Hand-over after the visit to a builder of belt conveyors and packaging lines.

They need a worm gear reducer with a hollow output shaft, to turn a motor's drive through 90 degrees and slow it down. They will take 2,000 a year, and want it to cost no more than 1,300 dollars to make.

**Motor.** Standard 7.5 kW flange motor, frame 132, 1,400 rpm, up to 75 kg. Flange 300 mm, spigot 230 mm, four M12 bolts on a 265 mm circle, shaft 38 x 80 mm with a 10 mm key. It has its own brake, so the reducer need not hold a stopped load.

**Driven shaft.** 45 mm with a 14 mm key, carried in the machine's own bearings. The hub must be 170 mm long. Speed between 50 and 62 rpm, either way round.

**Load.** 600 Nm most of the time, and 900 Nm for a tenth of it. Inverters keep starts within that. They expect 8,000 running hours before an overhaul.

**Fitting.** The unit always stands upright. The machine frames are already drilled:
- feet: M14 bolts on 200 mm (along the motor) x 120 mm, with the driven shaft 147.5 mm above the mounting surface; some units hang from the same pattern above
- upright plates: 147.5 mm behind the shaft, M14 bolts 120 mm apart, 140 mm above and 100 mm below the shaft
- torque arms, on either side: 180 mm h8 spigot, eight M12 screws on a 215 mm circle

From its back to the motor's mounting face there is room for 370 mm. Their hoist allows 70 kg, oil included and motor excluded.

**Surroundings.** Dusty halls up to 30 °C. The motor's fan blows over the reducer. Oil must not drip on packed goods.

## Design

I start with speed. The motor turns at 1,400 rpm and the shaft wants 50 to 62, so 25:1 gives 56 rpm. I size the gears for 1,000 Nm, a tenth above the worst torque asked for.

**How big, and which way up**

The centre distance settles most of the rest. At 130 mm I take a wheel of 220 mm pitch diameter and a worm of 40. I estimate the contact pressure at 900 Nm at about 310 MPa, still to be proved. Chilled tin bronze in polyglycol oil stands about 360, sand-cast bronze about 290. At 110 mm the pressure rises with the power 1.5 of the size ratio, to about 400 MPa, and no bronze I would use survives that. At 160 mm the unit grows to over 100 kg, and the hoist allows 70. So it is 130, with chilled bronze.

For 25:1 I could use one start and 25 teeth, but at these diameters the module would be 8.8 and the worm's root would shrink to about 19 mm. Two starts and 50 teeth of module 4.4 leave a 30 mm root. The lead angle is 12.4 degrees. With a friction of 0.03 the mesh passes 87%, so 1,000 Nm needs 1,000 / (25 x 0.87) = 46 Nm of the motor's 51. The load can drive such a worm backwards, which the motor's brake permits.

A worm under the wheel would sit in oil, which is attractive. But its axis would lie only 17.5 mm above the feet, and the 300 mm motor flange would reach 132.5 mm below them. The worm goes on top. The wheel must then carry oil up to it, and two trays cast into the housing catch what is thrown and lead it to the worm's bearings.

A coupling between motor and worm also loses. The input seal ends 153.5 mm from the output axis. The motor's 80 mm shaft beyond it already makes 381 mm overall, before the worm has any stub to couple to. So the motor shaft plugs into a socket in the worm. The motor face lies 180 mm from the output axis and 327.5 mm from the back.

**Thrust along the worm**

At 1,000 Nm the worm is pushed along its axis by 2 x 1,000 / 0.22 = 9.1 kN, in either direction. The wheel pushes it away with 3.3 kN and sideways with 2.3 kN. Together these bend the root with about 320 Nm; over a section modulus of 2,650 mm³ that is 120 MPa, reversed at each turn. Even tripled for the notch at the thread's root it makes 360, and heat-treated 31CrMoV9 bears about 500.

Two tapered roller bearings take the thrust. The rear one, 31306, rests through a shim and support ring on a circlip in the housing. The front one, 32010, rests on the motor flange. With the radial load and the other bearing's push, the front one sees about 15 kN. Rated at 75 kN, it lasts some 2,400 hours at a constant 1,000 Nm. At 600 Nm that becomes about 13,000 hours, at 900 Nm 3,400, and the customer's mixture gives about 10,000.

A 55 mm bearing would last longer. Its 90 mm bore would push the flange screws from a 96 mm circle to about 106, with the lower holes down on the sump's ceiling. I keep the 50 mm bearing. The price is also a thin nose: only about 2 mm of steel stands over the corners of the motor's keyway, and less at the tapered end. Its fatigue strength at those corners must be worked out before release.

The shim sets 0.1 mm of end play. This decides the housing's metal. Aluminium would save weight, but over the 261 mm between the bearing backs, at 70 K of warming, it would open another 0.2 mm. Iron grows nearly as the steel does, and the mass limit allows it.

**Bronze only where it slides**

The flanks slide at 3.0 m/s, which asks for bronze on hard, smooth steel. A wheel wholly of bronze would spend dear metal on a 170 mm hub, against the cost aim. I make the hub of ductile iron and cast a CuSn12 rim onto its disc. Ten notches, 8 mm deep in the disc's edge, carry the torque at about 10 MPa, where CuSn12 yields near 140. The rim is cast in a ceramic shell between iron chills. Its teeth wrap the worm and touch it along lines. Straight hobbing would leave point contact, and milling on five axes would take an estimated five and a half hours a rim, or some 11,000 machine hours a year. So they are plunge-hobbed: a hob shaped like the worm is fed straight in toward the wheel's axis.

The worm is 31CrMoV9, turned from heat-treated bar, with its thread finish-cut before nitriding. Nitriding needs no quench, so the thread keeps its form and the flanks only need polishing. Journals, seal track and socket are ground.

**One opening in the iron**

Housing, cover and motor flange are sand-cast; at 2,000 a year patterns pay. The housing has a single 232 mm side opening, just enough for the 230 mm wheel. The far side is cast in one with it, which saves a second cover, its screws and a seal. The mould parts through the worm axis, and the roof, floor and front wall are 7 mm. Pads and bosses are much thicker, so they need risers and chills of their own.

The cover centres the wheel, so its pilot and bearing seat are turned in one chucking. Eight M8 screws on a 250 mm circle hold it. At 16 kN each and a friction of 0.15 they grip 8 x 16,000 x 0.15 x 0.125 = 2,400 Nm, against 1,000 Nm from the load and 370 Nm from a 75 kg motor hung half a metre out. That is enough for a torque arm bolted to the cover. The motor flange is a ribbed dish on six M8 screws. That motor's weight and 10 kN of thrust pull the worst of them with about 3.5 kN, against 16 kN of preload.

I buy the bearings (6014 for the wheel), seals, O-rings, shims, circlip, cap, plugs and screws. All three shaft seals have dust lips. The input seal is FKM, because its fast lip runs hotter than the sump; the others are NBR.

**Getting the worm past the wheel**

1. Press the ball bearings on the wheel. Lay the far shim and slide the wheel in through the side.
2. Fit the cover with its shim and O-ring.
3. Enter the worm from the motor side with its front bearing on. Its rear collar has a radius of 19 mm and the wheel's crest lies 16 mm from the worm axis, so the collar is lifted over; then the worm is screwed into the teeth.
4. Fit the motor flange with its O-ring and the four motor bolts in place. Stand the worm's nose on a press anvil and press on the rear cone. Add cup, shim, support ring and circlip.
5. Press in seals and cap. Fit the drain and level plugs, fill with 4.5 litres of oil, and fit the filler plug and, on top, the breather. Glue on the nameplate.

**Check against the request**

- Speed: met, 56 rpm, endless both ways.
- 900 Nm: to be tested. The worm's stress is low; the bronze's contact pressure is an estimate.
- 8,000 hours: to be tested. The front bearing works out at about 10,000, or half that from a maker who rates it at 61 kN, and wear of rim and seals needs running. Half is too little, so the parts list calls for a 32010 rated at 75 kN or more, which leaves fewer makers to buy from. At a constant 1,000 Nm that bearing would need changing after about 2,400 hours.
- Motor, driven shaft, hub length, bolt patterns and torque arm: met. Flange 300 mm, spigot 230, bolt circle 265; socket 38 x 80 mm, key 10; hub 170 mm, bore 45, key 14; 16 mm holes for M14 bolts at 200 x 120 mm, and behind at 140 above and 100 below the shaft, 120 apart; on both sides a 180 mm spigot and eight M12 on 215.
- Mounting by the back or the top: missed so far. A plate on the back or the top needs openings for the oil plugs or the breather, and a beam above must stop short of the motor flange, which rises 92.5 mm past the top pads. The frames are already drilled, so before the housing is released I must ask the builder whether theirs leave these places free. Where they don't, covered ports must move to faces that stay open, still to be worked out and not in the model, and a beam in the flange's way must be cut back, once the builder has checked that what is left still carries reducer and motor.
- Length: met, 327.5 mm against 370.
- Mass: met, 62 kg with oil against 70.
- Halls at 30 °C: to be tested. At 900 Nm the mesh alone loses about 0.8 kW. I expect a sump near 95 °C at 1,000 Nm in the motor's air stream; in still air the load must come down. Whether the dust lips last in the dust needs running too.
- No drips: to be tested. The cover's O-ring is squeezed 17% and the flange's 20%.
- 1,300 dollars: not costed; pieces and assembly must be priced before release. The small share of bronze, the single cover and the plunge hob serve it.

A worn rim also means a new wheel, since bronze and hub cannot be parted. I accept that for a joint without screws.

design.py (build123d, millimetres) builds the pieces and their assembly, and ends with product, the parts list, where each made piece names the folder of its shop programs. Its other words: bodies: what moves as one, the first standing still; joins: how the copies of a body hold; joints: a tree, each at 0 in the pose drawn; flexible: thin and springy; couples: gears, screws, belts and cables; order: each copy with the way it comes from, and how far; show: about six seconds of the product at work; yearly: how many are made in a year; spec: the ratings, loads, sizes and flows of such a product; lead: screwed in along its way; fills: oil, gas, sand, potting or vacuum in a vessel, not drawn; tolerances: datums, sizes and fits that matter, by piece.

FILE: design.py
"""Worm gear reducer, frame size 130, 25:1, with a hollow output shaft and an IEC 132 B5 motor flange."""
from functools import cache
from math import asin, atan, degrees, hypot, pi, radians, sqrt, tan

from build123d import *


# Gear pair, two right-hand starts, axial module, lead angle 12.4; the backlash comes off the worm's thread
CENTRES, MODULE, STARTS, TEETH, PRESSURE_ANGLE, BACKLASH = 130, 4.4, 2, 50, 20, 0.25
AXIAL_PITCH, WHEEL_PITCH_D = pi * MODULE, TEETH * MODULE
LEAD, RATIO, WORM_PITCH_D = STARTS * AXIAL_PITCH, TEETH / STARTS, 2 * CENTRES - WHEEL_PITCH_D
WORM_TIP_D, WORM_ROOT_D, THREAD_T, ROOT_ROOM, CROWNING = 49, 30, 7.5, 1.5, 0.06

# Bought parts: bore, outside, width (and the width of a tapered bearing's cone and cup)
WHEEL_BEARING = (70, 110, 20)  # 6014
FRONT_BEARING = (50, 80, 20, 20, 15.5)  # 32010
REAR_BEARING = (30, 72, 20.75, 19, 14)  # 31306
OUTPUT_SEAL, INPUT_SEAL = (70, 90, 10), (50, 68, 8)  # DIN 3760
COVER_RING, FLANGE_RING = (227, 3, 4), (76, 2.5, 3.4)  # O-rings: bore, cord, groove width
CLIP_T, CLIP_GROOVE_D, CLIP_GROOVE_W, CAP_T = 2.5, 75, 2.65, 10  # DIN 472 circlip and end cap
WHEEL_SHIM, WORM_SHIM, SUPPORT_WASHER = (90, 110, 0.5), (56, 72, 1), (56, 72, 3)  # DIN 988
PORT_D, PORT_PITCH, PORT_SEAT_D, PORT_SEAT, PORT_DEPTH = 20.955, 1.814, 29, 6, 20  # ISO 228 G1/2
PLUG_D, PLUG_L, GASKET_T = 26, 14, 1.5  # DIN 908 plug, DIN 7603 washer
TIGHT, PLAY, COVER_PLAY, DISC_PLAY = 0.015, 0.04, 0.05, 0.2  # on the diameter: journals (m5), spigots, cover pilot (H8/f7), shims
TRACK_STEP = 0.12  # seal tracks (h11) lie so much under size, so that the bearings pass over them freely

# Castings
STOCK, DRAFT, POCKET_DRAFT, WALL = 3, 1, 2, 7
EDGE_BREAK = 0.5  # round the housing's milled faces, mounting holes and ports

# Housing: origin on the output axis, x toward the motor, y up, z toward the cover
BASE, TOP, REAR, FRONT, WIDTH = -147.5, 187.5, -147.5, 145, 155
END_WALL, ROOF, FLOOR = 139.5, 181.5, -141
FRAME_Z, SIDE_Z, POCKET_Z = 65, 70, 43
PAD_X, PAD_T, UPPER_LEG, LOWER_LEG = 74, 15, 119, -79
PANEL_X, POCKET_X, UPPER_POCKET, LOWER_POCKET = 66, 131.5, 107, -63
RIB_W, RIB_H, RIB_SLOPE, ROOF_RIB_PITCH, END_RIB_PITCH = 20, 2, 35, 43, 47
SLOT_W, SLOT_PITCH, SLOT_DEPTH, PANEL_SLOT_Y, END_SLOT_Y = 7, 11.5, 12, 171, 99
PANEL_SLOT_ENDS = (-39, -24, 22)
MOUNT_D, MOUNT_X, MOUNT_Z, REAR_MOUNT_Y = 16, 100, 60, (140, -100)
FRONT_BOSS_R, REAR_BOSS_R, CHAMBER_R, TUNNEL_X = 56, 46, 119, 102
OPENING_END, BORE_END = 38, 105
FRONT_CEILING = 80  # of the sump; it keeps the holes of the lower flange screws out of the oil
REAR_TRAY, FRONT_TRAY, TRAY_T, TRAY_FALL, BAFFLE_Y = (-70, 109), (84, 98), 9, 1, 152  # the trays lead thrown oil to the worm's bearings and dam it there
BREATHER_X, FILLER_AT = -91, (43, 156)
LEVEL_Y, DRAIN_Y, PORT_BOSS_R, VENT_D = 72, -119, 19, 6
PLATE_AT, PLATE_SIZE, PLATE_CORNER, PLATE_T = (-3, 166), (36, 26), 2, 0.61

# Side faces and cover, z from the middle of the wheel
PLATE_Z, RECESS_Z, FACE_Z, SPIGOT_Z = 80, 82, 89, 93
COVER_FLAT, COVER_CORNER, JOINT_R, GATE_FLAT = 131.5, 75, 137.5, 129.5
LOBE_R, SCALLOP_AT, SCALLOP_R, LOBE_WALL, LOBE_W = 124, 143, 33, 5, 26
SPIGOT_D, RECESS_R, RING_R, SEAL_BOSS_R = 180, 82, 98, 51
FACE_CIRCLE, FACE_THREAD, FACE_TAP, FACE_DRILL = 215, 12, 20, 26
COVER_CIRCLE, LOBES = 250, 8
SCREW, SCREW_HOLE, SCREW_TAP, SCREW_DRILL, SPOT_D, SPOT = 8, 9, 15, 19, 15, 2
OPENING_D, PILOT_Z, PILOT_BORE_R, COVER_GROOVE_Z, BEARING_BOSS_R = 232, 52, 100, 56, 64
SHOULDER_Z, WHEEL_FLOAT, SEAL_Z, SEAL_STOP_D = 50, 0.1, 73, 86
SEAT_D, SEAT_Z = 110.02, SHOULDER_Z + WHEEL_BEARING[2] + WHEEL_SHIM[2] + WHEEL_FLOAT / 2  # 110 H7
LEAD_IN, COVER_PARTING = 1.5, 77

# Motor flange, IEC 132 B5; z along the worm from the output axis
MOTOR_Z, FLANGE_D, MOTOR_CIRCLE, MOTOR_RECESS_D, MOTOR_RECESS, MOTOR_BOLT = 180, 300, 265, 230.04, 5, 12
FLANGE_BACK, DISH_Z, DISH_R, DISH_RIM_R, FLANGE_SCREWS = 166, 154.5, 54, 110, 6
FLANGE_CIRCLE = 96
DISH_RIB = ((108, 172.5), (47, 161), (37, 152.5))  # the crest of each rib: radius, z
FLANGE_PILOT_Z, FLANGE_GROOVE_Z, FLANGE_BORE, CAGE_D, CAGE_ROOM, INPUT_SEAL_Z = 131, 136, 60, 72, 4, 145.5

# Worm shaft
NOSE_Z, SOCKET_D, SOCKET_KEY, KEY_CORNER = 173, 38.03, (10, 22.3), 0.4  # IEC 132 shaft 38 x 80, DIN 6885 keyway
SOCKET_Z, CHIP_ROOM, CHIP_ROOM_D, CENTRE_HOLE = 93, 6, 46.5, 6
BARREL_D, BARREL_Z, NECK_D, NECK_Z = 57, 82, 29.5, 64
THREAD_Z, REAR_SHOULDER, COLLAR_D, COLLAR_Z, TAIL_Z = 46, -109, 38, -99, -129
NECK_FILLET, UNDERCUT = 3, 0.25  # run-outs for the grinding wheel
NOSE_LEAD, HUB_LEAD = (1.5, 3), (2, 3.5)  # lead-ins for the seals' lips: drop, length
END_PLAY = 0.1  # cold, set within 0.025 by the shim; the warm worm takes up 0.07 of it
FRONT_SHOULDER = FLANGE_PILOT_Z - END_PLAY - FRONT_BEARING[2]
REAR_CUP = REAR_SHOULDER - REAR_BEARING[2]
CLIP_X = REAR_CUP - WORM_SHIM[2] - SUPPORT_WASHER[2] - CLIP_T

# Wheel
HUB_Z, BORE_D, BORE_KEY, BORE_LAND, BORE_RELIEF_D = 85, 45.02, (14, 26.3), 60, 46  # frame size 130: 170 long, 45 H8, DIN 6885 keyway
HUB_D, CORED_D, DISC_D, DISC_T, NOTCHES, NOTCH_D, NOTCH_CIRCLE = 80, 38, 192, 16, 10, 24, 200  # the bronze is cast into the notches
WHEEL_D, WHEEL_W, WHEEL_CHAMFER, THROAT_R, RIM_BORE_D = 230, 36, 2, 16, 172
FLANK_ROOT, FLANK_TIP = WORM_TIP_D / 2 + 0.2, CENTRES - WHEEL_D / 2  # from the worm's axis

UP = (Align.CENTER, Align.CENTER, Align.MIN)
WORM_AXIS = Plane((0, CENTRES, 0), x_dir=(0, 1, 0), z_dir=(1, 0, 0))
FAR_SIDE = Plane((0, 0, 0), x_dir=(0, 1, 0), z_dir=(0, 0, -1))
MILLED_SIDES = [Plane(place, z_dir=place) for place in (  # feet, top, rear, front, far side, its spigot
    (0, BASE, 0), (0, TOP, 0), (REAR, 0, 0), (FRONT, 0, 0), (0, 0, -FACE_Z), (0, 0, -SPIGOT_Z))]
PORT_SEATS = [Plane(mouth, z_dir=way).offset(-PORT_SEAT) for mouth, way in (  # breather, filler, level, drain
    ((BREATHER_X, TOP, 0), (0, 1, 0)), ((*FILLER_AT, SIDE_Z), (0, 0, 1)), ((REAR, LEVEL_Y, 0), (-1, 0, 0)), ((REAR, DRAIN_Y, 0), (-1, 0, 0)))]
FACE_HOLES = PolarLocations(FACE_CIRCLE / 2, LOBES).locations
COVER_HOLES = PolarLocations(COVER_CIRCLE / 2, LOBES, 180 / LOBES).locations
FLANGE_HOLES = PolarLocations(FLANGE_CIRCLE / 2, FLANGE_SCREWS, 180 / FLANGE_SCREWS).locations
MOTOR_HOLES = PolarLocations(MOTOR_CIRCLE / 2, 4, 45).locations


def at_level(places, z):
    return [Pos(Z=z) * place for place in places]


def span(x0, x1, y0, y1, mode=Mode.ADD):
    """A rectangle between its edges, in the open sketch."""
    with Locations(((x0 + x1) / 2, (y0 + y1) / 2)):
        Rectangle(abs(x1 - x0), abs(y1 - y0), mode=mode)


def turned(*corners):
    """A body of revolution about z, from corners (radius, z) or (radius, z, fillet)."""
    with BuildPart() as body:
        with BuildSketch(Plane.XZ) as section:
            Polygon(*[corner[:2] for corner in corners], align=None)
            for corner in corners:
                if corner[2:]:
                    fillet(section.vertices().sort_by_distance(corner[:2])[0], corner[2])
        revolve(axis=Axis.Z)
    return body.part


def ring(bore, outside, z0, z1):
    return turned((bore / 2, z0), (outside / 2, z0), (outside / 2, z1), (bore / 2, z1))


def drafted(sketch, start, end, angle, radius=0):
    """A cast boss or pocket that narrows from z = start to z = end, where its edges are rounded."""
    with BuildPart() as body:
        for face in sketch.faces():
            prism = Solid.extrude(face, (0, 0, abs(end - start)))
            add(prism.draft(prism.faces().filter_by(Plane.XY, reverse=True), Plane.XY, angle))
        if radius:
            fillet(body.edges().group_by(Axis.Z)[-1], radius)
    return Pos(Z=start) * (body.part if end > start else body.part.mirror(Plane.XY))


def cover_outline():
    with BuildSketch() as outline:
        RegularPolygon(COVER_FLAT, LOBES, major_radius=False, rotation=180 / LOBES)
        fillet(outline.vertices(), COVER_CORNER)
    return outline


@cache
def side_face_casting():
    """The plate and its lobed mounting face with its spigot, ribs and seal boss: on the cover, and on the housing's far side."""
    face, spigot = FACE_Z + STOCK, SPIGOT_Z + STOCK
    with BuildSketch() as lobes:
        Circle(LOBE_R)
        with PolarLocations(SCALLOP_AT, LOBES, 180 / LOBES):
            Circle(SCALLOP_R, mode=Mode.SUBTRACT)
        fillet(lobes.vertices().filter_by(lambda v: abs(v.Y) > 1), 3)
    with BuildSketch() as pockets:
        Circle(LOBE_R - LOBE_WALL)
        Circle(RING_R, mode=Mode.SUBTRACT)
        with PolarLocations(SCALLOP_AT, LOBES, 180 / LOBES):
            Circle(SCALLOP_R + LOBE_WALL, mode=Mode.SUBTRACT)
        with Locations(FACE_HOLES):
            Rectangle(2 * LOBE_W, LOBE_W, mode=Mode.SUBTRACT)
        fillet(pockets.vertices(), 2.5)
    with BuildSketch() as ribs:
        with PolarLocations((SEAL_BOSS_R + RECESS_R) / 2, 6):
            Rectangle(RECESS_R - SEAL_BOSS_R + 6, 6)
    with BuildPart() as side:
        add(drafted(cover_outline(), COVER_PARTING, PLATE_Z, DRAFT, 1))
        add(drafted(lobes, PLATE_Z, face, POCKET_DRAFT))
        fillet(side.faces().filter_by(Plane.XY).sort_by(Axis.Z)[1].inner_wires()[0].edges(), 2)
        add(drafted(pockets, face, PLATE_Z, POCKET_DRAFT, 2), mode=Mode.SUBTRACT)
        add(turned((0, face), (SPIGOT_D / 2 + 2 * STOCK, face), (SPIGOT_D / 2 + 1, spigot), (0, spigot)))
        add(turned((0, face), (SEAL_BOSS_R, face), (SEAL_BOSS_R + 0.5, RECESS_Z, 2), (RECESS_R - 0.5, RECESS_Z, 2), (RECESS_R, spigot), (0, spigot)), mode=Mode.SUBTRACT)
        add(drafted(ribs, RECESS_Z - 1, RECESS_Z + 3.5, 5, 1.5))
    return side.part


def face_bosses(length):
    """They keep the tapped holes of a side face out of the oil."""
    with BuildSketch() as bosses:
        with Locations(FACE_HOLES):
            SlotCenterPoint((length / 2, 0), (0, 0), 2 * FACE_THREAD - 3)
    return drafted(bosses, COVER_PARTING, FACE_Z - FACE_DRILL - WALL - 1, POCKET_DRAFT, 4)


def side_face_cuts():
    """What is cut from either side: mounting face, spigot, seal bore, bearing seat and the tapped holes."""
    seat, seal, spigot, beyond = SEAT_D / 2, OUTPUT_SEAL[1] / 2, (SPIGOT_D - PLAY) / 2, SPIGOT_Z + 2 * STOCK
    with BuildPart() as cuts:
        add(turned((0, POCKET_Z), (seat, POCKET_Z), (seat, SEAT_Z), (SEAL_STOP_D / 2, SEAT_Z), (SEAL_STOP_D / 2, SEAL_Z), (seal, SEAL_Z),
                   (seal, FACE_Z - LEAD_IN), (seal + LEAD_IN, FACE_Z), (BEARING_BOSS_R, FACE_Z), (BEARING_BOSS_R, SPIGOT_Z),
                   (spigot, SPIGOT_Z), (spigot, FACE_Z), (JOINT_R, FACE_Z), (JOINT_R, beyond), (0, beyond)))
        with Locations(at_level(FACE_HOLES, FACE_Z - FACE_TAP)):
            Cylinder(FACE_THREAD / 2, FACE_TAP, align=UP)
    return cuts.part


@cache
def housing_casting():
    """The housing's outside as cast, parted through the worm axis."""
    with BuildSketch() as pads:
        for way, end, foot in ((-1, STOCK - REAR, STOCK - REAR), (1, FRONT + STOCK, FRONT)):
            span(way * PAD_X, way * (end + 1), UPPER_LEG, TOP + STOCK + 1)
            span(way * PAD_X, way * (foot + 1), BASE - STOCK - 1, LOWER_LEG)
        Circle(JOINT_R + 4, mode=Mode.SUBTRACT)
        fillet(pads.vertices(), 3)
    with BuildSketch() as frame:
        span(-END_WALL, END_WALL, FLOOR, ROOF)
        add(pads.sketch)
        fillet(frame.vertices().filter_by(lambda v: abs(v.X) < END_WALL + 1 and FLOOR - 1 < v.Y < ROOF + 1), 3)
        with Locations((0, ROOF)), GridLocations(ROOF_RIB_PITCH, 0, 3, 1):
            Trapezoid(RIB_W, RIB_H, RIB_SLOPE, align=(Align.CENTER, Align.MIN))
        with PolarLocations(END_WALL, 2), GridLocations(0, END_RIB_PITCH, 1, 3):
            Trapezoid(RIB_W, RIB_H, RIB_SLOPE, rotation=-90, align=(Align.CENTER, Align.MIN))
    with BuildSketch() as panel:
        span(-PAD_X - 5, PAD_X + 5, CENTRES, TOP)
        span(-PAD_X - 5, PAD_X + 5, BASE, BASE + PAD_T + 2)
        add(frame.sketch, mode=Mode.INTERSECT)
    with BuildSketch() as spine:
        span(-PAD_X - 5, PAD_X + 5, CENTRES, ROOF + RIB_H)
    with BuildSketch() as pockets:
        span(PANEL_X, POCKET_X, UPPER_POCKET, TOP - PAD_T)
        span(PANEL_X, POCKET_X, BASE + PAD_T, LOWER_POCKET)
        mirror(about=Plane.YZ)
        Rectangle(2 * COVER_FLAT + 1, 2 * COVER_FLAT + 1, rotation=45, mode=Mode.SUBTRACT)
        fillet(pockets.vertices(), 4.5)
    with BuildSketch() as panel_slots:
        for k, end in enumerate(PANEL_SLOT_ENDS):
            y = PANEL_SLOT_Y - k * SLOT_PITCH
            span(-PAD_X + 1, end, y - SLOT_W / 2, y + SLOT_W / 2)
        under = PANEL_SLOT_Y - 3 * SLOT_PITCH + SLOT_W / 2
        Polygon((1 - PAD_X, UPPER_LEG + 3), (-55, UPPER_POCKET), (55, UPPER_POCKET), (PAD_X - 1, UPPER_LEG + 3),
                (PAD_X - 1, under - 5), (45, under - 5), (28, under), (1 - PAD_X, under), align=None)
        fillet(panel_slots.vertices(), 2.5)
    with BuildSketch() as end_slots:
        for k in range(3):
            y = END_SLOT_Y - k * SLOT_PITCH
            span(1 - POCKET_X, POCKET_X - 1, y - SLOT_W / 2, y + SLOT_W / 2)
        Rectangle(2 * COVER_FLAT + 2, 2 * COVER_FLAT + 2, rotation=45, mode=Mode.SUBTRACT)
        fillet(end_slots.vertices(), 2.5)
    with BuildPart() as bosses:
        add(drafted(cover_outline(), SIDE_Z - SLOT_DEPTH, SIDE_Z + STOCK, DRAFT))
        with Locations(PORT_SEATS[2].offset(PORT_SEAT + STOCK)):  # for the level plug
            add(turned((0, 0.5), (PORT_BOSS_R, -0.5), (PORT_BOSS_R, -PAD_T), (0, -PAD_T)))
        with Locations(WORM_AXIS):  # for the worm's bearings
            add(turned((0, TUNNEL_X - 14), (POCKET_Z - 3, TUNNEL_X - 14), (FRONT_BOSS_R, TUNNEL_X + 10), (FRONT_BOSS_R, FRONT + STOCK - 1), (0, FRONT + STOCK + 0.5)))
            add(turned((0, REAR - STOCK - 0.5), (REAR_BOSS_R, REAR - STOCK + 1), (REAR_BOSS_R, 1.5 - END_WALL, 6), (REAR_BOSS_R + 8, 1.5 - END_WALL), (0, 4 - END_WALL)))
        with Locations(FAR_SIDE):  # the far side repeats the cover's outside
            add(drafted(cover_outline(), COVER_PARTING, SIDE_Z - SLOT_DEPTH, -DRAFT))
            add(side_face_casting())
    with BuildPart() as casting:
        add(drafted(frame, 0, FRAME_Z, DRAFT))
        add(drafted(panel, 0, SIDE_Z, DRAFT))
        add(drafted(spine, 0, RIB_W / 2 + 2, DRAFT, 10))
        add(drafted(pads, 0, WIDTH / 2, DRAFT, 1))
        add(drafted(pockets, WIDTH / 2, POCKET_Z, POCKET_DRAFT, 3), mode=Mode.SUBTRACT)
        add(drafted(panel_slots, SIDE_Z, SIDE_Z - SLOT_DEPTH, POCKET_DRAFT, 1.5), mode=Mode.SUBTRACT)
        add(drafted(end_slots, FRAME_Z, FRAME_Z - SLOT_DEPTH, POCKET_DRAFT, 1.5), mode=Mode.SUBTRACT)
        mirror(about=Plane.XY)
        add(bosses.part)
    return casting.part


@cache
def housing_room(prints=5):
    """The cored oil room, with its four openings running on outward by the length of the core prints."""
    inner, mouth = END_WALL - WALL, OPENING_D / 2 - STOCK
    seat, seal = WHEEL_BEARING[1] / 2 - STOCK, SEAL_STOP_D / 2 - STOCK + 1
    front, rear, back = FRONT_BEARING[1] / 2 - STOCK, REAR_BEARING[1] / 2 - STOCK, PLATE_Z - WALL
    drain, ceiling, window = REAR + PORT_SEAT + PLUG_L, CENTRES - REAR_BOSS_R - 1, -TUNNEL_X - 10
    (front_x, front_y), (rear_x, rear_y) = FRONT_TRAY, REAR_TRAY
    with BuildSketch() as sump:
        Polygon((drain, FLOOR + WALL), (inner, FLOOR + WALL), (inner, FRONT_CEILING),
                (TUNNEL_X, FRONT_CEILING), (front_x, front_y - TRAY_T), FRONT_TRAY, (TUNNEL_X, front_y - TRAY_FALL),
                (TUNNEL_X, ROOF - WALL), (-PAD_X, ROOF - WALL), (-PAD_X, BAFFLE_Y), (window, BAFFLE_Y),
                (window, rear_y - TRAY_FALL), REAR_TRAY, (rear_x, rear_y - TRAY_T), (-TUNNEL_X, ceiling), (drain, ceiling), align=None)
        fillet(sump.vertices(), 4)
    with BuildSketch() as tunnel:
        span(WALL - PANEL_X, PANEL_X - WALL, FLOOR + WALL, ROOF - WALL)
        fillet(tunnel.vertices(), 8)
    with BuildPart() as room:
        add(drafted(sump, 0, POCKET_Z - WALL + 0.5, DRAFT, 3))
        add(drafted(tunnel, 0, SIDE_Z - SLOT_DEPTH - WALL, POCKET_DRAFT, 4))
        mirror(about=Plane.XY)
        with Locations(at_level(COVER_HOLES, POCKET_Z - 3)):
            Cone(10, 11, 14, align=UP, mode=Mode.SUBTRACT)
        add(turned((0, -SPIGOT_Z - prints), (seal - 1 - prints / 30, -SPIGOT_Z - prints), (seal, STOCK - SEAT_Z), (seat - 0.5, STOCK - SEAT_Z, 3), (seat, -SHOULDER_Z),
                   (BEARING_BOSS_R, -SHOULDER_Z), (BEARING_BOSS_R + 1, -back, 4), (CHAMBER_R - 1, -back, 4),
                   (CHAMBER_R + 1, 0), (CHAMBER_R - 0.5, POCKET_Z - 5), (mouth, POCKET_Z), (mouth - 1 - prints / 30, SIDE_Z + prints), (0, SIDE_Z + prints)))
        add(FAR_SIDE * face_bosses(FACE_THREAD), mode=Mode.SUBTRACT)
        with Locations(WORM_AXIS):
            add(turned((0, REAR - prints - 2), (rear, REAR - prints), (rear, -BORE_END - STOCK), (0, -BORE_END - STOCK)))
            add(turned((0, TUNNEL_X - 10), (rear - 1, TUNNEL_X - 10), (rear - 1, BORE_END + STOCK), (front, BORE_END + STOCK), (front, FRONT + prints), (0, FRONT + prints + 2)))
    return room.part


def milled_outlines(housing, side):
    """The edges that a hand meets on that side: the outlines of its milled faces, without the sunk seal boss."""
    faces = housing.faces().filter_by(side).filter_by(lambda face: side.contains(face.center(), 0.01))
    return [face.outer_wire() for face in faces if face.outer_wire().length > pi * SEAT_D]


def make_housing():
    front, rear, opening = FRONT_BEARING[1] / 2, REAR_BEARING[1] / 2, OPENING_D / 2
    with BuildPart() as bores:
        with Locations(FAR_SIDE):
            add(side_face_cuts())
            add(turned((0, SHOULDER_Z - 1), (SEAT_D / 2 + LEAD_IN + 1, SHOULDER_Z - 1), (SEAT_D / 2, SHOULDER_Z + LEAD_IN), (0, SHOULDER_Z + LEAD_IN)))
        add(turned((0, OPENING_END), (opening, OPENING_END), (opening, SIDE_Z - LEAD_IN), (opening + LEAD_IN, SIDE_Z), (JOINT_R, SIDE_Z), (JOINT_R, PLATE_Z), (0, PLATE_Z)))
        with Locations(WORM_AXIS):
            add(turned((0, BORE_END), (front, BORE_END), (front, FRONT - 1), (front + 1, FRONT), (0, FRONT)))
            add(turned((0, REAR), (rear + LEAD_IN, REAR), (rear, REAR + LEAD_IN), (rear, -BORE_END), (0, -BORE_END)))
            add(ring(0, CLIP_GROOVE_D, CLIP_X, CLIP_X + CLIP_GROOVE_W))
    mounts = [Plane((x, y, z), z_dir=(0, y, 0)) for x in (-MOUNT_X, MOUNT_X) for y in (BASE, TOP) for z in (-MOUNT_Z, MOUNT_Z)]
    mounts += [Plane((REAR, y, z), z_dir=(-1, 0, 0)) for y in REAR_MOUNT_Y for z in (-MOUNT_Z, MOUNT_Z)]
    with BuildPart() as housing:
        add(housing_casting())
        add(housing_room(), mode=Mode.SUBTRACT)
        with BuildSketch():  # machined pads; the front of the front foot stays as cast
            span(REAR, FRONT, BASE, TOP)
            span(0, FRONT + STOCK, BASE, 0)
        extrude(amount=WIDTH, both=True, mode=Mode.INTERSECT)
        add(bores.part, mode=Mode.SUBTRACT)
        with Locations(at_level(COVER_HOLES, SIDE_Z) + [WORM_AXIS.location * place for place in at_level(FLANGE_HOLES, FRONT)]):
            Hole(SCREW / 2, SCREW_TAP)
        with Locations(mounts):
            CounterSinkHole(MOUNT_D / 2, MOUNT_D / 2 + EDGE_BREAK, PAD_T + 5, 90)
        with Locations([seat.offset(PORT_SEAT) for seat in PORT_SEATS]):
            CounterBoreHole(PORT_D / 2, PORT_SEAT_D / 2, PORT_SEAT, PORT_SEAT + PORT_DEPTH)
            add(turned((0, 0), (PORT_SEAT_D / 2 + EDGE_BREAK, 0), (PORT_SEAT_D / 2 + EDGE_BREAK - 1, -1), (0, -1)), mode=Mode.SUBTRACT)
        with Locations(PORT_SEATS[0]):
            Hole(VENT_D / 2, TOP - BAFFLE_Y)
        for kind in (GeomType.LINE, GeomType.CIRCLE):  # the chamfer runs on round the small corners
            edges = [edge for side in MILLED_SIDES for outline in milled_outlines(housing, side) for edge in outline.edges().filter_by(kind)]
            chamfer([edge for edge in edges if edge.length > WALL], EDGE_BREAK)
    return housing.part


@cache
def cover_casting():
    joint, end, pilot = SIDE_Z - STOCK, PILOT_Z - STOCK, OPENING_D / 2 + STOCK
    seat, seal, back = WHEEL_BEARING[1] / 2 - STOCK, SEAL_STOP_D / 2 - STOCK, RECESS_Z - WALL - 1
    with BuildPart() as casting:
        add(side_face_casting())
        add(drafted(cover_outline(), COVER_PARTING, joint, DRAFT))
        add(turned((0, end), (pilot - 0.5, end), (pilot, joint, 3), (pilot + 5, joint), (pilot + 5, SIDE_Z), (0, SIDE_Z)))
        add(turned((BEARING_BOSS_R, end), (PILOT_BORE_R + 6, end), (PILOT_BORE_R - 3, back, 4), (BEARING_BOSS_R + 1, back, 4)), mode=Mode.SUBTRACT)
        add(turned((0, end), (seat + 0.5, end), (seat - 0.5, joint, 3), (seal, joint), (seal - 0.5, COVER_PARTING), (seal, SPIGOT_Z), (0, SPIGOT_Z)), mode=Mode.SUBTRACT)
        add(face_bosses(0.5))
    return casting.part


def make_cover():
    pilot = (OPENING_D - COVER_PLAY) / 2
    with BuildPart() as cover:
        add(cover_casting())
        add(side_face_cuts(), mode=Mode.SUBTRACT)
        chamfer(cover.edges().group_by(Axis.Z)[-1].sort_by(SortBy.LENGTH)[-1], 1)
        add(turned((0, 0), (WIDTH, 0), (WIDTH, SIDE_Z), (pilot, SIDE_Z), (pilot, PILOT_Z + 1), (pilot - 1, PILOT_Z), (0, PILOT_Z)), mode=Mode.SUBTRACT)
        chamfer(cover.edges().group_by(Axis.Z)[0].sort_by(SortBy.LENGTH)[0], 1)
        add(ring(COVER_RING[0], OPENING_D, COVER_GROOVE_Z, COVER_GROOVE_Z + COVER_RING[2]), mode=Mode.SUBTRACT)
        split(bisect_by=Plane.YZ.offset(-GATE_FLAT))  # the gate is dressed off the lower edge
        with Locations(at_level(COVER_HOLES, PLATE_Z)):
            CounterBoreHole(SCREW_HOLE / 2, SPOT_D / 2, SPOT, PLATE_Z - SIDE_Z)
    return cover.part


@cache
def flange_casting():
    rim, face, back = FLANGE_D / 2 + STOCK, MOTOR_Z + STOCK, FLANGE_BACK - STOCK
    pilot, bore, end = FRONT_BEARING[1] / 2 + STOCK, FLANGE_BORE / 2 - STOCK, FLANGE_PILOT_Z - STOCK
    ledge = MOTOR_Z - MOTOR_RECESS
    with BuildPart() as rib:
        with BuildSketch(Plane.XZ):
            Polygon((DISH_R, DISH_Z - 2), (DISH_RIM_R, ledge - 6), *DISH_RIB, align=None)
        extrude(amount=WALL, both=True)
        with BuildSketch(Plane.YZ), Locations((0, DISH_Z - 4)):
            Trapezoid(6, MOTOR_Z - DISH_Z, 90 - POCKET_DRAFT, align=(Align.CENTER, Align.MIN))
        extrude(amount=rim, mode=Mode.INTERSECT)
        fillet(rib.edges().sort_by(SortBy.LENGTH)[-4:].sort_by(Axis.Z)[-2:], 2)
    with BuildPart() as casting:
        add(turned((bore - 0.5, end), (pilot - 0.5, end), (pilot, FRONT - STOCK, 3), (FRONT_BOSS_R, FRONT - STOCK), (FRONT_BOSS_R + 0.5, FRONT + 2.5, 2),
                   (DISH_RIM_R - 6, back, 10), (rim, back), (rim - 0.5, face), (DISH_RIM_R + 0.5, face), (DISH_RIM_R, ledge - 2, 2),
                   (DISH_R, DISH_Z, 10), (bore + 0.5, DISH_Z)))
        with PolarLocations(0, FLANGE_SCREWS):
            add(rib.part)
    return casting.part


def make_flange():
    pilot, rim, recess, seal = (FRONT_BEARING[1] - PLAY) / 2, FLANGE_D / 2, MOTOR_RECESS_D / 2, INPUT_SEAL[1] / 2
    ledge, bore, cage = MOTOR_Z - MOTOR_RECESS, FLANGE_BORE / 2, FLANGE_PILOT_Z + CAGE_ROOM
    with BuildPart() as flange:
        add(flange_casting())
        add(turned((seal, INPUT_SEAL_Z), (bore, INPUT_SEAL_Z), (bore, cage), (CAGE_D / 2 - CAGE_ROOM, cage), (CAGE_D / 2, FLANGE_PILOT_Z),
                   (pilot - 0.5, FLANGE_PILOT_Z), (pilot, FLANGE_PILOT_Z + 0.5), (pilot, FRONT), (DISH_RIM_R, FRONT),
                   (DISH_RIM_R, FLANGE_BACK - STOCK), (DISH_RIM_R + STOCK, FLANGE_BACK), (rim - 0.5, FLANGE_BACK), (rim, FLANGE_BACK + 0.5),
                   (rim, MOTOR_Z - 0.5), (rim - 0.5, MOTOR_Z), (recess + 0.5, MOTOR_Z), (recess, MOTOR_Z - 0.5), (recess, ledge),
                   (seal + 1, ledge), (seal + 1, DISH_Z), (seal, DISH_Z - 1)), mode=Mode.INTERSECT)
        add(ring(FLANGE_RING[0], FRONT_BEARING[1], FLANGE_GROOVE_Z, FLANGE_GROOVE_Z + FLANGE_RING[2]), mode=Mode.SUBTRACT)
        with Locations(at_level(FLANGE_HOLES, DISH_Z)):
            CounterBoreHole(SCREW_HOLE / 2, SPOT_D / 2, SPOT, DISH_Z - FRONT)
        with Locations(at_level(MOTOR_HOLES, MOTOR_Z)):
            CounterSinkHole(MOTOR_BOLT / 2, MOTOR_BOLT / 2 + 0.3, MOTOR_Z - FLANGE_BACK, 90)
    return flange.part


def seal_lead(track, end, lead, stock, way):
    """Corners of the cone on which a seal's lip slides up to its track."""
    drop, length = lead
    return [(track - drop, end), (track + stock, end - way * length * (1 + stock / drop))]


def worm_outline(stock=0):
    """Corners of the nose, the middle and the tail, each from its free end, with grinding stock on the journals."""
    neck, tip = NECK_D / 2, WORM_TIP_D / 2
    crest = THREAD_Z - (tip - neck)
    front, rear, track = (FRONT_BEARING[0] + TIGHT) / 2, (REAR_BEARING[0] + TIGHT) / 2, (INPUT_SEAL[0] - TRACK_STEP) / 2

    def shoulder(r, z, collar, way):
        return [(r + stock, z + way * (3 + stock / UNDERCUT)), (r - UNDERCUT, z + way * 2), (r - UNDERCUT, z, 0.8), (collar / 2, z)]

    nose = [*seal_lead(track, NOSE_Z, NOSE_LEAD, stock, 1), (track + stock, FLANGE_PILOT_Z + 1), (front + stock, FLANGE_PILOT_Z), *shoulder(front, FRONT_SHOULDER, BARREL_D, 1)]
    middle = [(COLLAR_D / 2, COLLAR_Z), (neck, COLLAR_Z + 9, NECK_FILLET), (neck, -THREAD_Z, NECK_FILLET), (tip, -crest), (tip, crest), (neck, THREAD_Z, NECK_FILLET),
              (neck, NECK_Z, NECK_FILLET), (BARREL_D / 2, BARREL_Z)]
    tail = [(rear - 1, TAIL_Z), (rear + stock, TAIL_Z + 2 * (1 + stock)), *shoulder(rear, REAR_SHOULDER, COLLAR_D, -1)]
    return nose, middle, tail


def worm_gap(diameter):
    """Axial width of the thread's groove at that diameter."""
    return AXIAL_PITCH - THREAD_T + BACKLASH + (diameter - WORM_PITCH_D) * tan(radians(PRESSURE_ANGLE))


def make_worm():
    """Journals, seal track and socket are ground. The flanks are finish-cut, nitrided and polished, not carburised and ground"""
    socket, over = SOCKET_D / 2, WORM_TIP_D + 2
    nose, middle, tail = worm_outline()
    with BuildPart() as groove:
        with BuildLine():
            Helix(LEAD, LEAD, WORM_PITCH_D / 2)
        with BuildSketch(Plane.XZ):
            Polygon(*[(d / 2, way * worm_gap(d) / 2) for d, way in ((WORM_ROOT_D, -1), (over, -1), (over, 1), (WORM_ROOT_D, 1))], align=None)
        sweep(is_frenet=True)
    with BuildPart() as worm:
        add(turned((0, NOSE_Z), *nose, *middle[::-1], *tail[::-1], (CENTRE_HOLE * tan(radians(30)), TAIL_Z), (0, TAIL_Z + CENTRE_HOLE)))
        for turn in range(-5, 3):
            add(Pos(Z=(turn + 0.5) * AXIAL_PITCH) * groove.part, mode=Mode.SUBTRACT)
        with Locations((0, 0, NOSE_Z)):
            CounterSinkHole(socket, socket + 0.5, NOSE_Z - SOCKET_Z, 90)
        add(ring(0, CHIP_ROOM_D, SOCKET_Z, SOCKET_Z + CHIP_ROOM), mode=Mode.SUBTRACT)
        with BuildSketch(Plane.XY.offset(SOCKET_Z + CHIP_ROOM)):
            RectangleRounded(SOCKET_KEY[1], SOCKET_KEY[0], KEY_CORNER, align=(Align.MIN, Align.CENTER))
        extrude(amount=NOSE_Z - SOCKET_Z, mode=Mode.SUBTRACT)
    return worm.part


def hub_outline(way, stock=0):
    """Corners of one end as far as the bearing's shoulder, with grinding stock on seal track and journal."""
    journal, track, step = (WHEEL_BEARING[0] + TIGHT) / 2, (OUTPUT_SEAL[0] - TRACK_STEP) / 2, SHOULDER_Z + WHEEL_BEARING[2]
    return [*seal_lead(track, way * HUB_Z, HUB_LEAD, stock, way), (track + stock, way * (step + 1)), (journal + stock, way * step),
            (journal + stock, way * SHOULDER_Z), (HUB_D / 2 + STOCK, way * SHOULDER_Z)]


@cache
def hub_casting():
    """Parted through the disc, whose notched edge locks the bronze."""
    stub, body, web, end = WHEEL_BEARING[0] / 2 + STOCK, HUB_D / 2, DISC_T / 2, HUB_Z + STOCK
    with BuildSketch() as disc:
        Circle(DISC_D / 2 + STOCK)
        with PolarLocations(NOTCH_CIRCLE / 2, NOTCHES, 180 / NOTCHES):
            Circle(NOTCH_D / 2, mode=Mode.SUBTRACT)
        fillet(disc.vertices().filter_by(lambda v: abs(v.Y) > 1), 3)
    with BuildPart() as casting:
        add(drafted(disc, 0, web, POCKET_DRAFT, 2))
        add(turned((0, 0), (body + 12, 0), (body + 12, web), (body + 1, web, 8), (body, SHOULDER_Z), (stub, end), (0, end)))
        mirror(about=Plane.XY)
        Hole(CORED_D / 2)
    return casting.part


@cache
def hub_insert():
    """As it goes into the rim's mould, with the disc's edge turned clean."""
    return hub_casting() - ring(DISC_D, WHEEL_D, -DISC_T, DISC_T)


def make_hub():
    bore, relief, land = BORE_D / 2, BORE_RELIEF_D / 2, HUB_Z - BORE_LAND
    with BuildPart() as cuts:
        add(turned((0, 0), (relief, 0), (relief, land - LEAD_IN), (bore, land), (bore, HUB_Z - LEAD_IN), (bore + LEAD_IN, HUB_Z), *hub_outline(1),
                   (HUB_D / 2 + STOCK, HUB_Z + 2 * STOCK), (0, HUB_Z + 2 * STOCK)))
        mirror(about=Plane.XY)
    with BuildPart() as hub:
        add(hub_insert())
        add(cuts.part, mode=Mode.SUBTRACT)
        with BuildSketch():
            span(0, BORE_KEY[1], -BORE_KEY[0] / 2, BORE_KEY[0] / 2)
        extrude(amount=HUB_Z, both=True, mode=Mode.SUBTRACT)
    return hub.part


def wheel_flank(reach, z, way):
    """Where the worm's flank, so far below its axis and in the plane z, touches that side of the wheel's gap on +x."""
    pitch, rise, lean, r = WHEEL_PITCH_D / 2, LEAD / (2 * pi), tan(radians(PRESSURE_ANGLE)), hypot(reach, z)
    half_thread = THREAD_T / 2 - (r - WORM_PITCH_D / 2) * lean + CROWNING * (2 * z / WHEEL_W) ** 2
    slope = way * lean * reach / r + rise * z / r**2
    contact = Vector(CENTRES - reach, (pitch + reach - CENTRES) / slope, z)
    roll = (way * half_thread + rise * atan(z / reach) - contact.Y) / pitch
    return contact.rotate(Axis.Z, degrees(roll))


def gap_middle(r, z):
    """The middle of that gap in the plane z, at r from the worm's axis."""
    return Vector(CENTRES - sqrt(r**2 - z**2), 0, z).rotate(Axis.Z, degrees(asin(z / r)) / RATIO)


def tooth_gap():
    """One gap of the wheel. It wraps the worm, so that the flanks touch along lines."""
    sections = []
    for z in (k * (WHEEL_W + 1) / 10 for k in range(-5, 6)):
        deepest, fullness = sqrt(FLANK_ROOT**2 - z**2), 1.15 + 0.4 * (2 * z / WHEEL_W) ** 2
        left, right = ([wheel_flank(deepest + (FLANK_TIP - deepest) * k / 8, z, way) for k in range(9)] for way in (1, -1))
        with BuildLine() as outline:
            add([Edge.make_spline(flank, parameters=list(range(9))) for flank in (left, right)])
            Spline(left[0], gap_middle(WORM_TIP_D / 2 + ROOT_ROOM, z), right[0],
                   tangents=((left[0] - left[1]).normalized(), (right[1] - right[0]).normalized()), tangent_scalars=(fullness, fullness))
            Polyline(right[-1], (CENTRES + MODULE, 0, z), left[-1])
        sections.append(Face(outline.wire()))
    with BuildPart() as gap:
        loft(sections)
    return gap.part


def make_rim():
    """A throated bronze ring, chill-cast onto the hub. Its teeth are plunge-hobbed and polished, not milled on five axes"""
    side, outside, inside = WHEEL_W / 2, WHEEL_D / 2, RIM_BORE_D / 2
    gap = tooth_gap()
    with BuildPart() as rim:
        add(turned((inside, 0), (outside, 0), (outside, side - WHEEL_CHAMFER), (outside - WHEEL_CHAMFER, side), (inside + side * tan(radians(POCKET_DRAFT)), side)))
        mirror(about=Plane.XY)
        Torus(CENTRES, THROAT_R, mode=Mode.SUBTRACT)
        add(hub_insert(), mode=Mode.SUBTRACT)
        with PolarLocations(0, TEETH):
            add(gap, mode=Mode.SUBTRACT)
    return rim.part


def make_shim(bore, outside, thickness):
    return ring(bore, outside - DISC_PLAY, 0, thickness)


def make_nameplate():
    with BuildPart() as plate:
        with BuildSketch():
            RectangleRounded(*PLATE_SIZE, PLATE_CORNER)
        extrude(amount=PLATE_T)
    return plate.part


def make_ball_bearing(bore, outside, width):
    """The grooved inner ring, and the outer ring in one with its row of balls"""
    race, pitch, ball = bore + 0.32 * (outside - bore), (bore + outside) / 4, (outside - bore) / 8
    with BuildPart() as inner:
        add(ring(bore, race, 0, width))
        with Locations((0, 0, width / 2)):
            Torus(pitch, ball + PLAY / 2, mode=Mode.SUBTRACT)
    with BuildPart() as outer:
        add(ring(race + 0.6, outside, 0, width))
        with Locations((0, 0, width / 2)):
            Torus(pitch, ball)
    return inner.part, outer.part


def make_taper_bearing(bore, outside, width, cone, cup):
    """The cone with its rollers, its back on z = 0, and the cup."""
    large, small, mouth = outside / 2 - 3, outside / 2 - 6.5, width - cup
    return (turned((bore / 2, 0, 1), ((bore + outside) / 4, 0), (large - 0.1, mouth), (small + 0.6, width - cup / 5), (bore / 2 + 4, cone), (bore / 2, cone)),
            turned((large, mouth), (outside / 2, mouth), (outside / 2, width), (small, width)))


def make_seal(bore, outside, width):
    """Open toward the oil at z = 0, with a sealing lip and a dust lip; drawn as fitted, without its oversize and spring"""
    lip, case = bore / 2, outside / 2
    return turned((case - 1.5, 0), (case, 0), (case, width), (case - 2, width), (case - 2.5, width - 0.5), (lip + 3, width - 0.5), (lip + 2.5, width), (lip, width - 1.5),
                  (lip, width - 2.5), (lip + 1, width - 3.5), (lip, 2.5), (lip, 1.5), (lip + 3, 1), (lip + 3, width - 2.5), (case - 1.5, width - 2.5))


def make_end_cap():
    with BuildPart() as cap:
        Cylinder(REAR_BEARING[1] / 2, CAP_T, align=UP)
        with Locations((0, 0, CAP_T)):
            Hole(REAR_BEARING[1] / 2 - 2, CAP_T - 2)
    return cap.part


def make_circlip():
    with BuildPart() as clip:
        with BuildSketch():
            Circle(CLIP_GROOVE_D / 2)
            with Locations((1.4, 0)):
                Circle(CLIP_GROOVE_D / 2 - 5, mode=Mode.SUBTRACT)
            span(0, CLIP_GROOVE_D, -8, 8, Mode.SUBTRACT)
            with PolarLocations(CLIP_GROOVE_D / 2 - 5.5, 2, -17, 68):
                Circle(3.8)
                Circle(1.5, mode=Mode.SUBTRACT)
        extrude(amount=CLIP_T)
    return clip.part


def make_socket_screw(d, length, head_d, head_h, key, socket):
    with BuildPart() as screw:
        add(turned((0, -length), (d / 2 - 0.6, -length), (d / 2, 0.6 - length), (d / 2, 0), (head_d / 2, 0), (head_d / 2, 0.9 * head_h), (head_d / 2 - 0.1 * head_h, head_h), (0, head_h)))
        with BuildSketch(Plane.XY.offset(head_h)):
            RegularPolygon(key / 2, 6, major_radius=False)
        extrude(amount=-socket, mode=Mode.SUBTRACT)
    return screw.part


def copies(name, count):
    return [f"{name}-{k + 1}" for k in range(count)]

if __name__ == "__main__":
    body = Location((0, 0, -BASE), (90, 0, 0))
    near, far, worm = body * Rot(Z=90), body * FAR_SIDE.location, body * WORM_AXIS.location
    ports = [body * seat.location for seat in PORT_SEATS]
    inner_ring, outer_ring = make_ball_bearing(*WHEEL_BEARING)
    front_cone, front_cup = make_taper_bearing(*FRONT_BEARING)
    rear_cone, rear_cup = make_taper_bearing(*REAR_BEARING)
    output_seal, gasket = make_seal(*OUTPUT_SEAL), ring(21.2, PLUG_D, 0, GASKET_T)
    screw = make_socket_screw(SCREW, 20, 13, 8, 6, 4.4)
    wheel_shim = make_shim(*WHEEL_SHIM)
    motor_bolt = make_socket_screw(MOTOR_BOLT, 40, 18, 12, 10, 6.6)
    plug = make_socket_screw(PORT_D, PLUG_L, PLUG_D, 4, 10, 7.5)
    assembly = Compound(children=[
        body * make_housing(),  # Housing-1
        near * make_cover(),  # Output cover-1
        worm * make_flange(),  # Motor flange-1
        worm * make_worm(),  # Worm shaft-1
        near * make_hub(),  # Wheel hub-1
        near * make_rim(),  # Worm wheel rim-1
        worm * Pos(Z=REAR_CUP - WORM_SHIM[2]) * make_shim(*WORM_SHIM),  # Shim-1
        worm * Pos(Z=CLIP_X + CLIP_T) * make_shim(*SUPPORT_WASHER),  # Support washer-1
        *[side * Pos(Z=SEAT_Z - WHEEL_SHIM[2]) * wheel_shim for side in (near, far)],  # Wheel shim
        body * Pos(*PLATE_AT, SIDE_Z) * make_nameplate(),  # Nameplate-1
        *[side * Pos(Z=SHOULDER_Z) * inner_ring for side in (near, far)],  # Wheel bearing inner ring
        *[side * Pos(Z=SHOULDER_Z) * outer_ring for side in (near, far)],  # Wheel bearing outer ring
        worm * Pos(Z=FRONT_SHOULDER) * front_cone,  # Front bearing cone-1
        worm * Pos(Z=FRONT_SHOULDER) * front_cup,  # Front bearing cup-1
        worm * Pos(Z=REAR_SHOULDER) * Rot(X=180) * rear_cone,  # Rear bearing cone-1
        worm * Pos(Z=REAR_SHOULDER) * Rot(X=180) * rear_cup,  # Rear bearing cup-1
        worm * Pos(Z=CLIP_X) * make_circlip(),  # Circlip-1
        worm * Pos(Z=CLIP_X - CAP_T) * make_end_cap(),  # End cap-1
        *[side * Pos(Z=SEAL_Z) * output_seal for side in (near, far)],  # Output seal
        worm * Pos(Z=INPUT_SEAL_Z) * make_seal(*INPUT_SEAL),  # Input seal-1
        near * Pos(Z=COVER_GROOVE_Z + COVER_RING[2] / 2) * Torus(sum(COVER_RING[:2]) / 2, COVER_RING[1] / 2),  # Cover O-ring-1
        worm * Pos(Z=FLANGE_GROOVE_Z + FLANGE_RING[2] / 2) * Torus(sum(FLANGE_RING[:2]) / 2, FLANGE_RING[1] / 2),  # Flange O-ring-1
        *[near * place * screw for place in at_level(COVER_HOLES, PLATE_Z - SPOT)],  # Cover screw
        *[worm * place * screw for place in at_level(FLANGE_HOLES, DISH_Z - SPOT)],  # Flange screw
        *[worm * place * Rot(X=180) * motor_bolt for place in at_level(MOTOR_HOLES, FLANGE_BACK)],  # Motor bolt
        *[port * gasket for port in ports],  # Sealing washer
        ports[0] * Pos(Z=GASKET_T) * plug,  # Breather plug-1
        *[port * Pos(Z=GASKET_T) * plug for port in ports[1:]],  # Oil plug
    ])

WORM_Z = CENTRES - BASE
MOTOR_WAY, REAR_WAY, NEAR_WAY, FAR_WAY, TOP_WAY = [1, 0, 0], [-1, 0, 0], [0, -1, 0], [0, 1, 0], [0, 0, 1]
BLUE = "#0a5fe6 paint"
RUBBER = {"finish": "black rubber", "material": "rubber NBR"}
STEEL = {"finish": "steel", "material": "bearing steel 100Cr6"}
SHIM = {"finish": "steel", "material": "steel DC01"}
PLUG = {"finish": "zinc steel", "material": "steel", "threads": [{"male": True, "d": PORT_D, "pitch": PORT_PITCH, "from": [0, 0, 0], "to": [0, 0, -PLUG_L]}]}

product = {
    "name": "Worm gear reducer, size 130, 25:1",
    "yearly": 2000,
    "pieces": {
        "Housing": {"folder": "housing", "material": "cast iron", "finish": BLUE},
        "Output cover": {"folder": "cover", "material": "cast iron", "finish": BLUE},
        "Motor flange": {"folder": "flange", "material": "cast iron", "finish": BLUE},
        "Worm shaft": {"folder": "worm", "material": "nitriding steel 31CrMoV9", "finish": "blackened steel"},
        "Wheel hub": {"folder": "hub", "material": "ductile iron", "finish": "blackened steel"},
        "Worm wheel rim": {"folder": "rim", "material": "bronze CuSn12", "finish": "bronze"},
        "Nameplate": {"folder": "nameplate", "material": "aluminium 5052-H32", "finish": "aluminium"},
        "Wheel bearing inner ring": {"bought": "BEARING 6014"},
        "Wheel bearing outer ring": {"bought": "BEARING 6014"},
        "Front bearing cone": {"bought": "tapered roller bearing 32010, 50 x 80 x 20, rated 75 kN or more", **STEEL},
        "Front bearing cup": {"bought": "tapered roller bearing 32010, 50 x 80 x 20, rated 75 kN or more", **STEEL},
        "Rear bearing cone": {"bought": "tapered roller bearing 31306, 30 x 72 x 20.75", **STEEL},
        "Rear bearing cup": {"bought": "tapered roller bearing 31306, 30 x 72 x 20.75", **STEEL},
        "Shim": {"bought": "shim ring DIN 988 56 x 72 x 1", **SHIM},  # packs in steps of 0.05 set the worm's end play; one ring here
        "Wheel shim": {"bought": "shim ring DIN 988 90 x 110 x 0.5", **SHIM},  # likewise: the far one centres the wheel, the cover's sets its float
        "Support washer": {"bought": "support ring DIN 988 S 56 x 72 x 3", "finish": "steel", "material": "spring steel"},
        "Circlip": {"bought": "internal circlip DIN 472 72 x 2.5", "finish": "blackened steel", "material": "spring steel", "flexible": True},
        "End cap": {"bought": "rubber-coated sealing cap 72 x 10", **RUBBER},
        "Output seal": {"bought": "radial shaft seal DIN 3760 AS 70 x 90 x 10 NBR", **RUBBER},
        "Input seal": {"bought": "radial shaft seal DIN 3760 AS 50 x 68 x 8 FKM", "finish": "black rubber", "material": "rubber FKM"},  # its lip runs hotter than the oil
        "Cover O-ring": {"bought": "ORING 227x3", **RUBBER},
        "Flange O-ring": {"bought": "ORING 76x2.5", **RUBBER},
        "Cover screw": {"bought": "ISO4762 M8x20", "finish": "zinc steel"},
        "Flange screw": {"bought": "ISO4762 M8x20", "finish": "zinc steel"},
        "Motor bolt": {"bought": "ISO4762 M12x40", "finish": "steel"},  # their nuts go on with the motor
        "Sealing washer": {"bought": "copper sealing washer DIN 7603 A 21 x 26 x 1.5", "finish": "copper", "material": "copper"},
        "Breather plug": {"bought": "breather plug G1/2 with hexagon socket and vent valve", **PLUG},
        "Oil plug": {"bought": "screw plug DIN 908 G1/2", **PLUG},
    },
    "bodies": {
        "frame": ["Housing-1"],  # stands free as delivered; with a motor on, it must be bolted down
        "worm": ["Worm shaft-1", "Front bearing cone-1", "Rear bearing cone-1"],
        "wheel": ["Wheel hub-1", "Worm wheel rim-1", *copies("Wheel bearing inner ring", 2)],
    },
    "joins": [
        ["Worm wheel rim-1", "Wheel hub-1", "overmould"],
        *[[inner, "Wheel hub-1", "press"] for inner in copies("Wheel bearing inner ring", 2)],
        ["Front bearing cone-1", "Worm shaft-1", "press"],
        ["Rear bearing cone-1", "Worm shaft-1", "press"],
        ["Output seal-1", "Output cover-1", "press"],
        ["Output seal-2", "Housing-1", "press"],
        ["Input seal-1", "Motor flange-1", "press"],
        ["End cap-1", "Housing-1", "press"],
        ["Nameplate-1", "Housing-1", "glue"],
    ],
    "joints": [
        {"name": "input", "type": "hinge", "on": "frame", "moves": "worm", "at": [0, 0, WORM_Z], "axis": MOTOR_WAY},
        {"name": "output", "type": "hinge", "on": "frame", "moves": "wheel", "at": [0, 0, -BASE], "axis": FAR_WAY},
    ],
    "couples": [{"follows": "output", "drive": "input", "ratio": -1 / RATIO, "between": ["Worm wheel rim-1", "Worm shaft-1"]}],
    "order": [
        {"put": ["Housing-1"]},
        {"put": ["Wheel shim-2"], "from": NEAR_WAY, "travel": 150},
        {"group": "wheel", "steps": [
            {"put": ["Wheel hub-1"]},
            {"put": ["Worm wheel rim-1"], "from": NEAR_WAY, "travel": 120},  # cast on, before the wheel is machined
            {"put": ["Wheel bearing inner ring-1", "Wheel bearing outer ring-1"], "from": NEAR_WAY, "travel": 50},
            {"put": ["Wheel bearing inner ring-2", "Wheel bearing outer ring-2"], "from": FAR_WAY, "travel": 50}]},
        {"put": ["@wheel"], "from": NEAR_WAY, "travel": 180},
        {"group": "cover", "steps": [{"put": ["Output cover-1"]}, {"put": ["Cover O-ring-1", "Wheel shim-1"], "from": FAR_WAY, "travel": 25}]},
        {"put": ["@cover"], "from": NEAR_WAY, "travel": 50},
        {"put": copies("Cover screw", LOBES), "from": NEAR_WAY, "travel": 45},
        {"group": "worm", "steps": [{"put": ["Worm shaft-1"]}, {"put": ["Front bearing cone-1", "Front bearing cup-1"], "from": MOTOR_WAY, "travel": 70}]},
        {"put": ["@worm"], "path": [[2 * LEAD, 0, 0], [0, 0, 5], [230, 0, 0]], "lead": LEAD, "at": [0, 0, WORM_Z]},  # its collar is lifted over the wheel
        {"group": "flange", "steps": [
            {"put": ["Motor flange-1"]},
            {"put": ["Flange O-ring-1"], "from": REAR_WAY, "travel": 15},
            {"put": copies("Motor bolt", 4), "from": REAR_WAY, "travel": 50}]},
        {"put": ["@flange"], "from": MOTOR_WAY, "travel": 50},
        {"put": copies("Flange screw", FLANGE_SCREWS), "from": MOTOR_WAY, "travel": 60},
        {"put": ["Rear bearing cone-1", "Rear bearing cup-1"], "from": REAR_WAY, "travel": 50},  # the worm's nose stands on the press's anvil
        {"put": ["Shim-1"], "from": REAR_WAY, "travel": 30},
        {"put": ["Support washer-1"], "from": REAR_WAY, "travel": 30},
        {"put": ["Circlip-1"], "from": REAR_WAY, "travel": 30},
        {"put": ["Input seal-1"], "from": MOTOR_WAY, "travel": 40},
        {"put": ["Output seal-1"], "from": NEAR_WAY, "travel": 25},
        {"put": ["Output seal-2"], "from": FAR_WAY, "travel": 25},
        {"put": ["End cap-1", "Sealing washer-3", "Sealing washer-4"], "from": REAR_WAY, "travel": 20},
        {"put": ["Oil plug-2", "Oil plug-3"], "from": REAR_WAY, "travel": 30},
        {"put": ["Sealing washer-2", "Nameplate-1"], "from": NEAR_WAY, "travel": 20},
        {"put": ["Oil plug-1"], "from": NEAR_WAY, "travel": 30},
        {"put": ["Sealing washer-1"], "from": TOP_WAY, "travel": 20},
        {"put": ["Breather plug-1"], "from": TOP_WAY, "travel": 30},
    ],
    "tolerances": {  # the cover's pilot, H8/f7, holds the wheel's axis
        "Housing": {"features": [{"at": [OPENING_D / 2, 0, COVER_GROOVE_Z], "size": "H8"}]},
        "Output cover": {"features": [{"at": [(OPENING_D - COVER_PLAY) / 2, 0, z], "size": "h7"} for z in (PILOT_Z + 2, SIDE_Z - 2)]},
    },
    "show": [{"move": {"input": 180 * RATIO}, "seconds": 6, "steady": True}],
    "fills": [{"in": "Housing-1", "of": "synthetic gear oil", "litres": 4.5}],  # polyglycol, ISO VG 320
    "spec": {
        "watts": 7500,  # of the motor that it takes
        "size": [353.5, FLANGE_D, WORM_Z + FLANGE_D / 2],
        "grams": 62000,  # with its oil
        "mates": [["Motor flange-1", "IEC 132 B5 input"], ["Wheel hub-1", "keyed hub 45"], ["Output cover-1", "PCD 215"],
                  ["Housing-1", "G1/2 port", [FILLER_AT[0], PORT_SEAT - SIDE_Z, FILLER_AT[1] - BASE], NEAR_WAY]],
        "work": [{"drive": "input", "by": "motor", "out": "output", "travel": 360 / RATIO, "newtons": 1000000, "rated": 51000}],
        "loads": [{"joint": "output", "newton_metres": 1000}],
    },
}
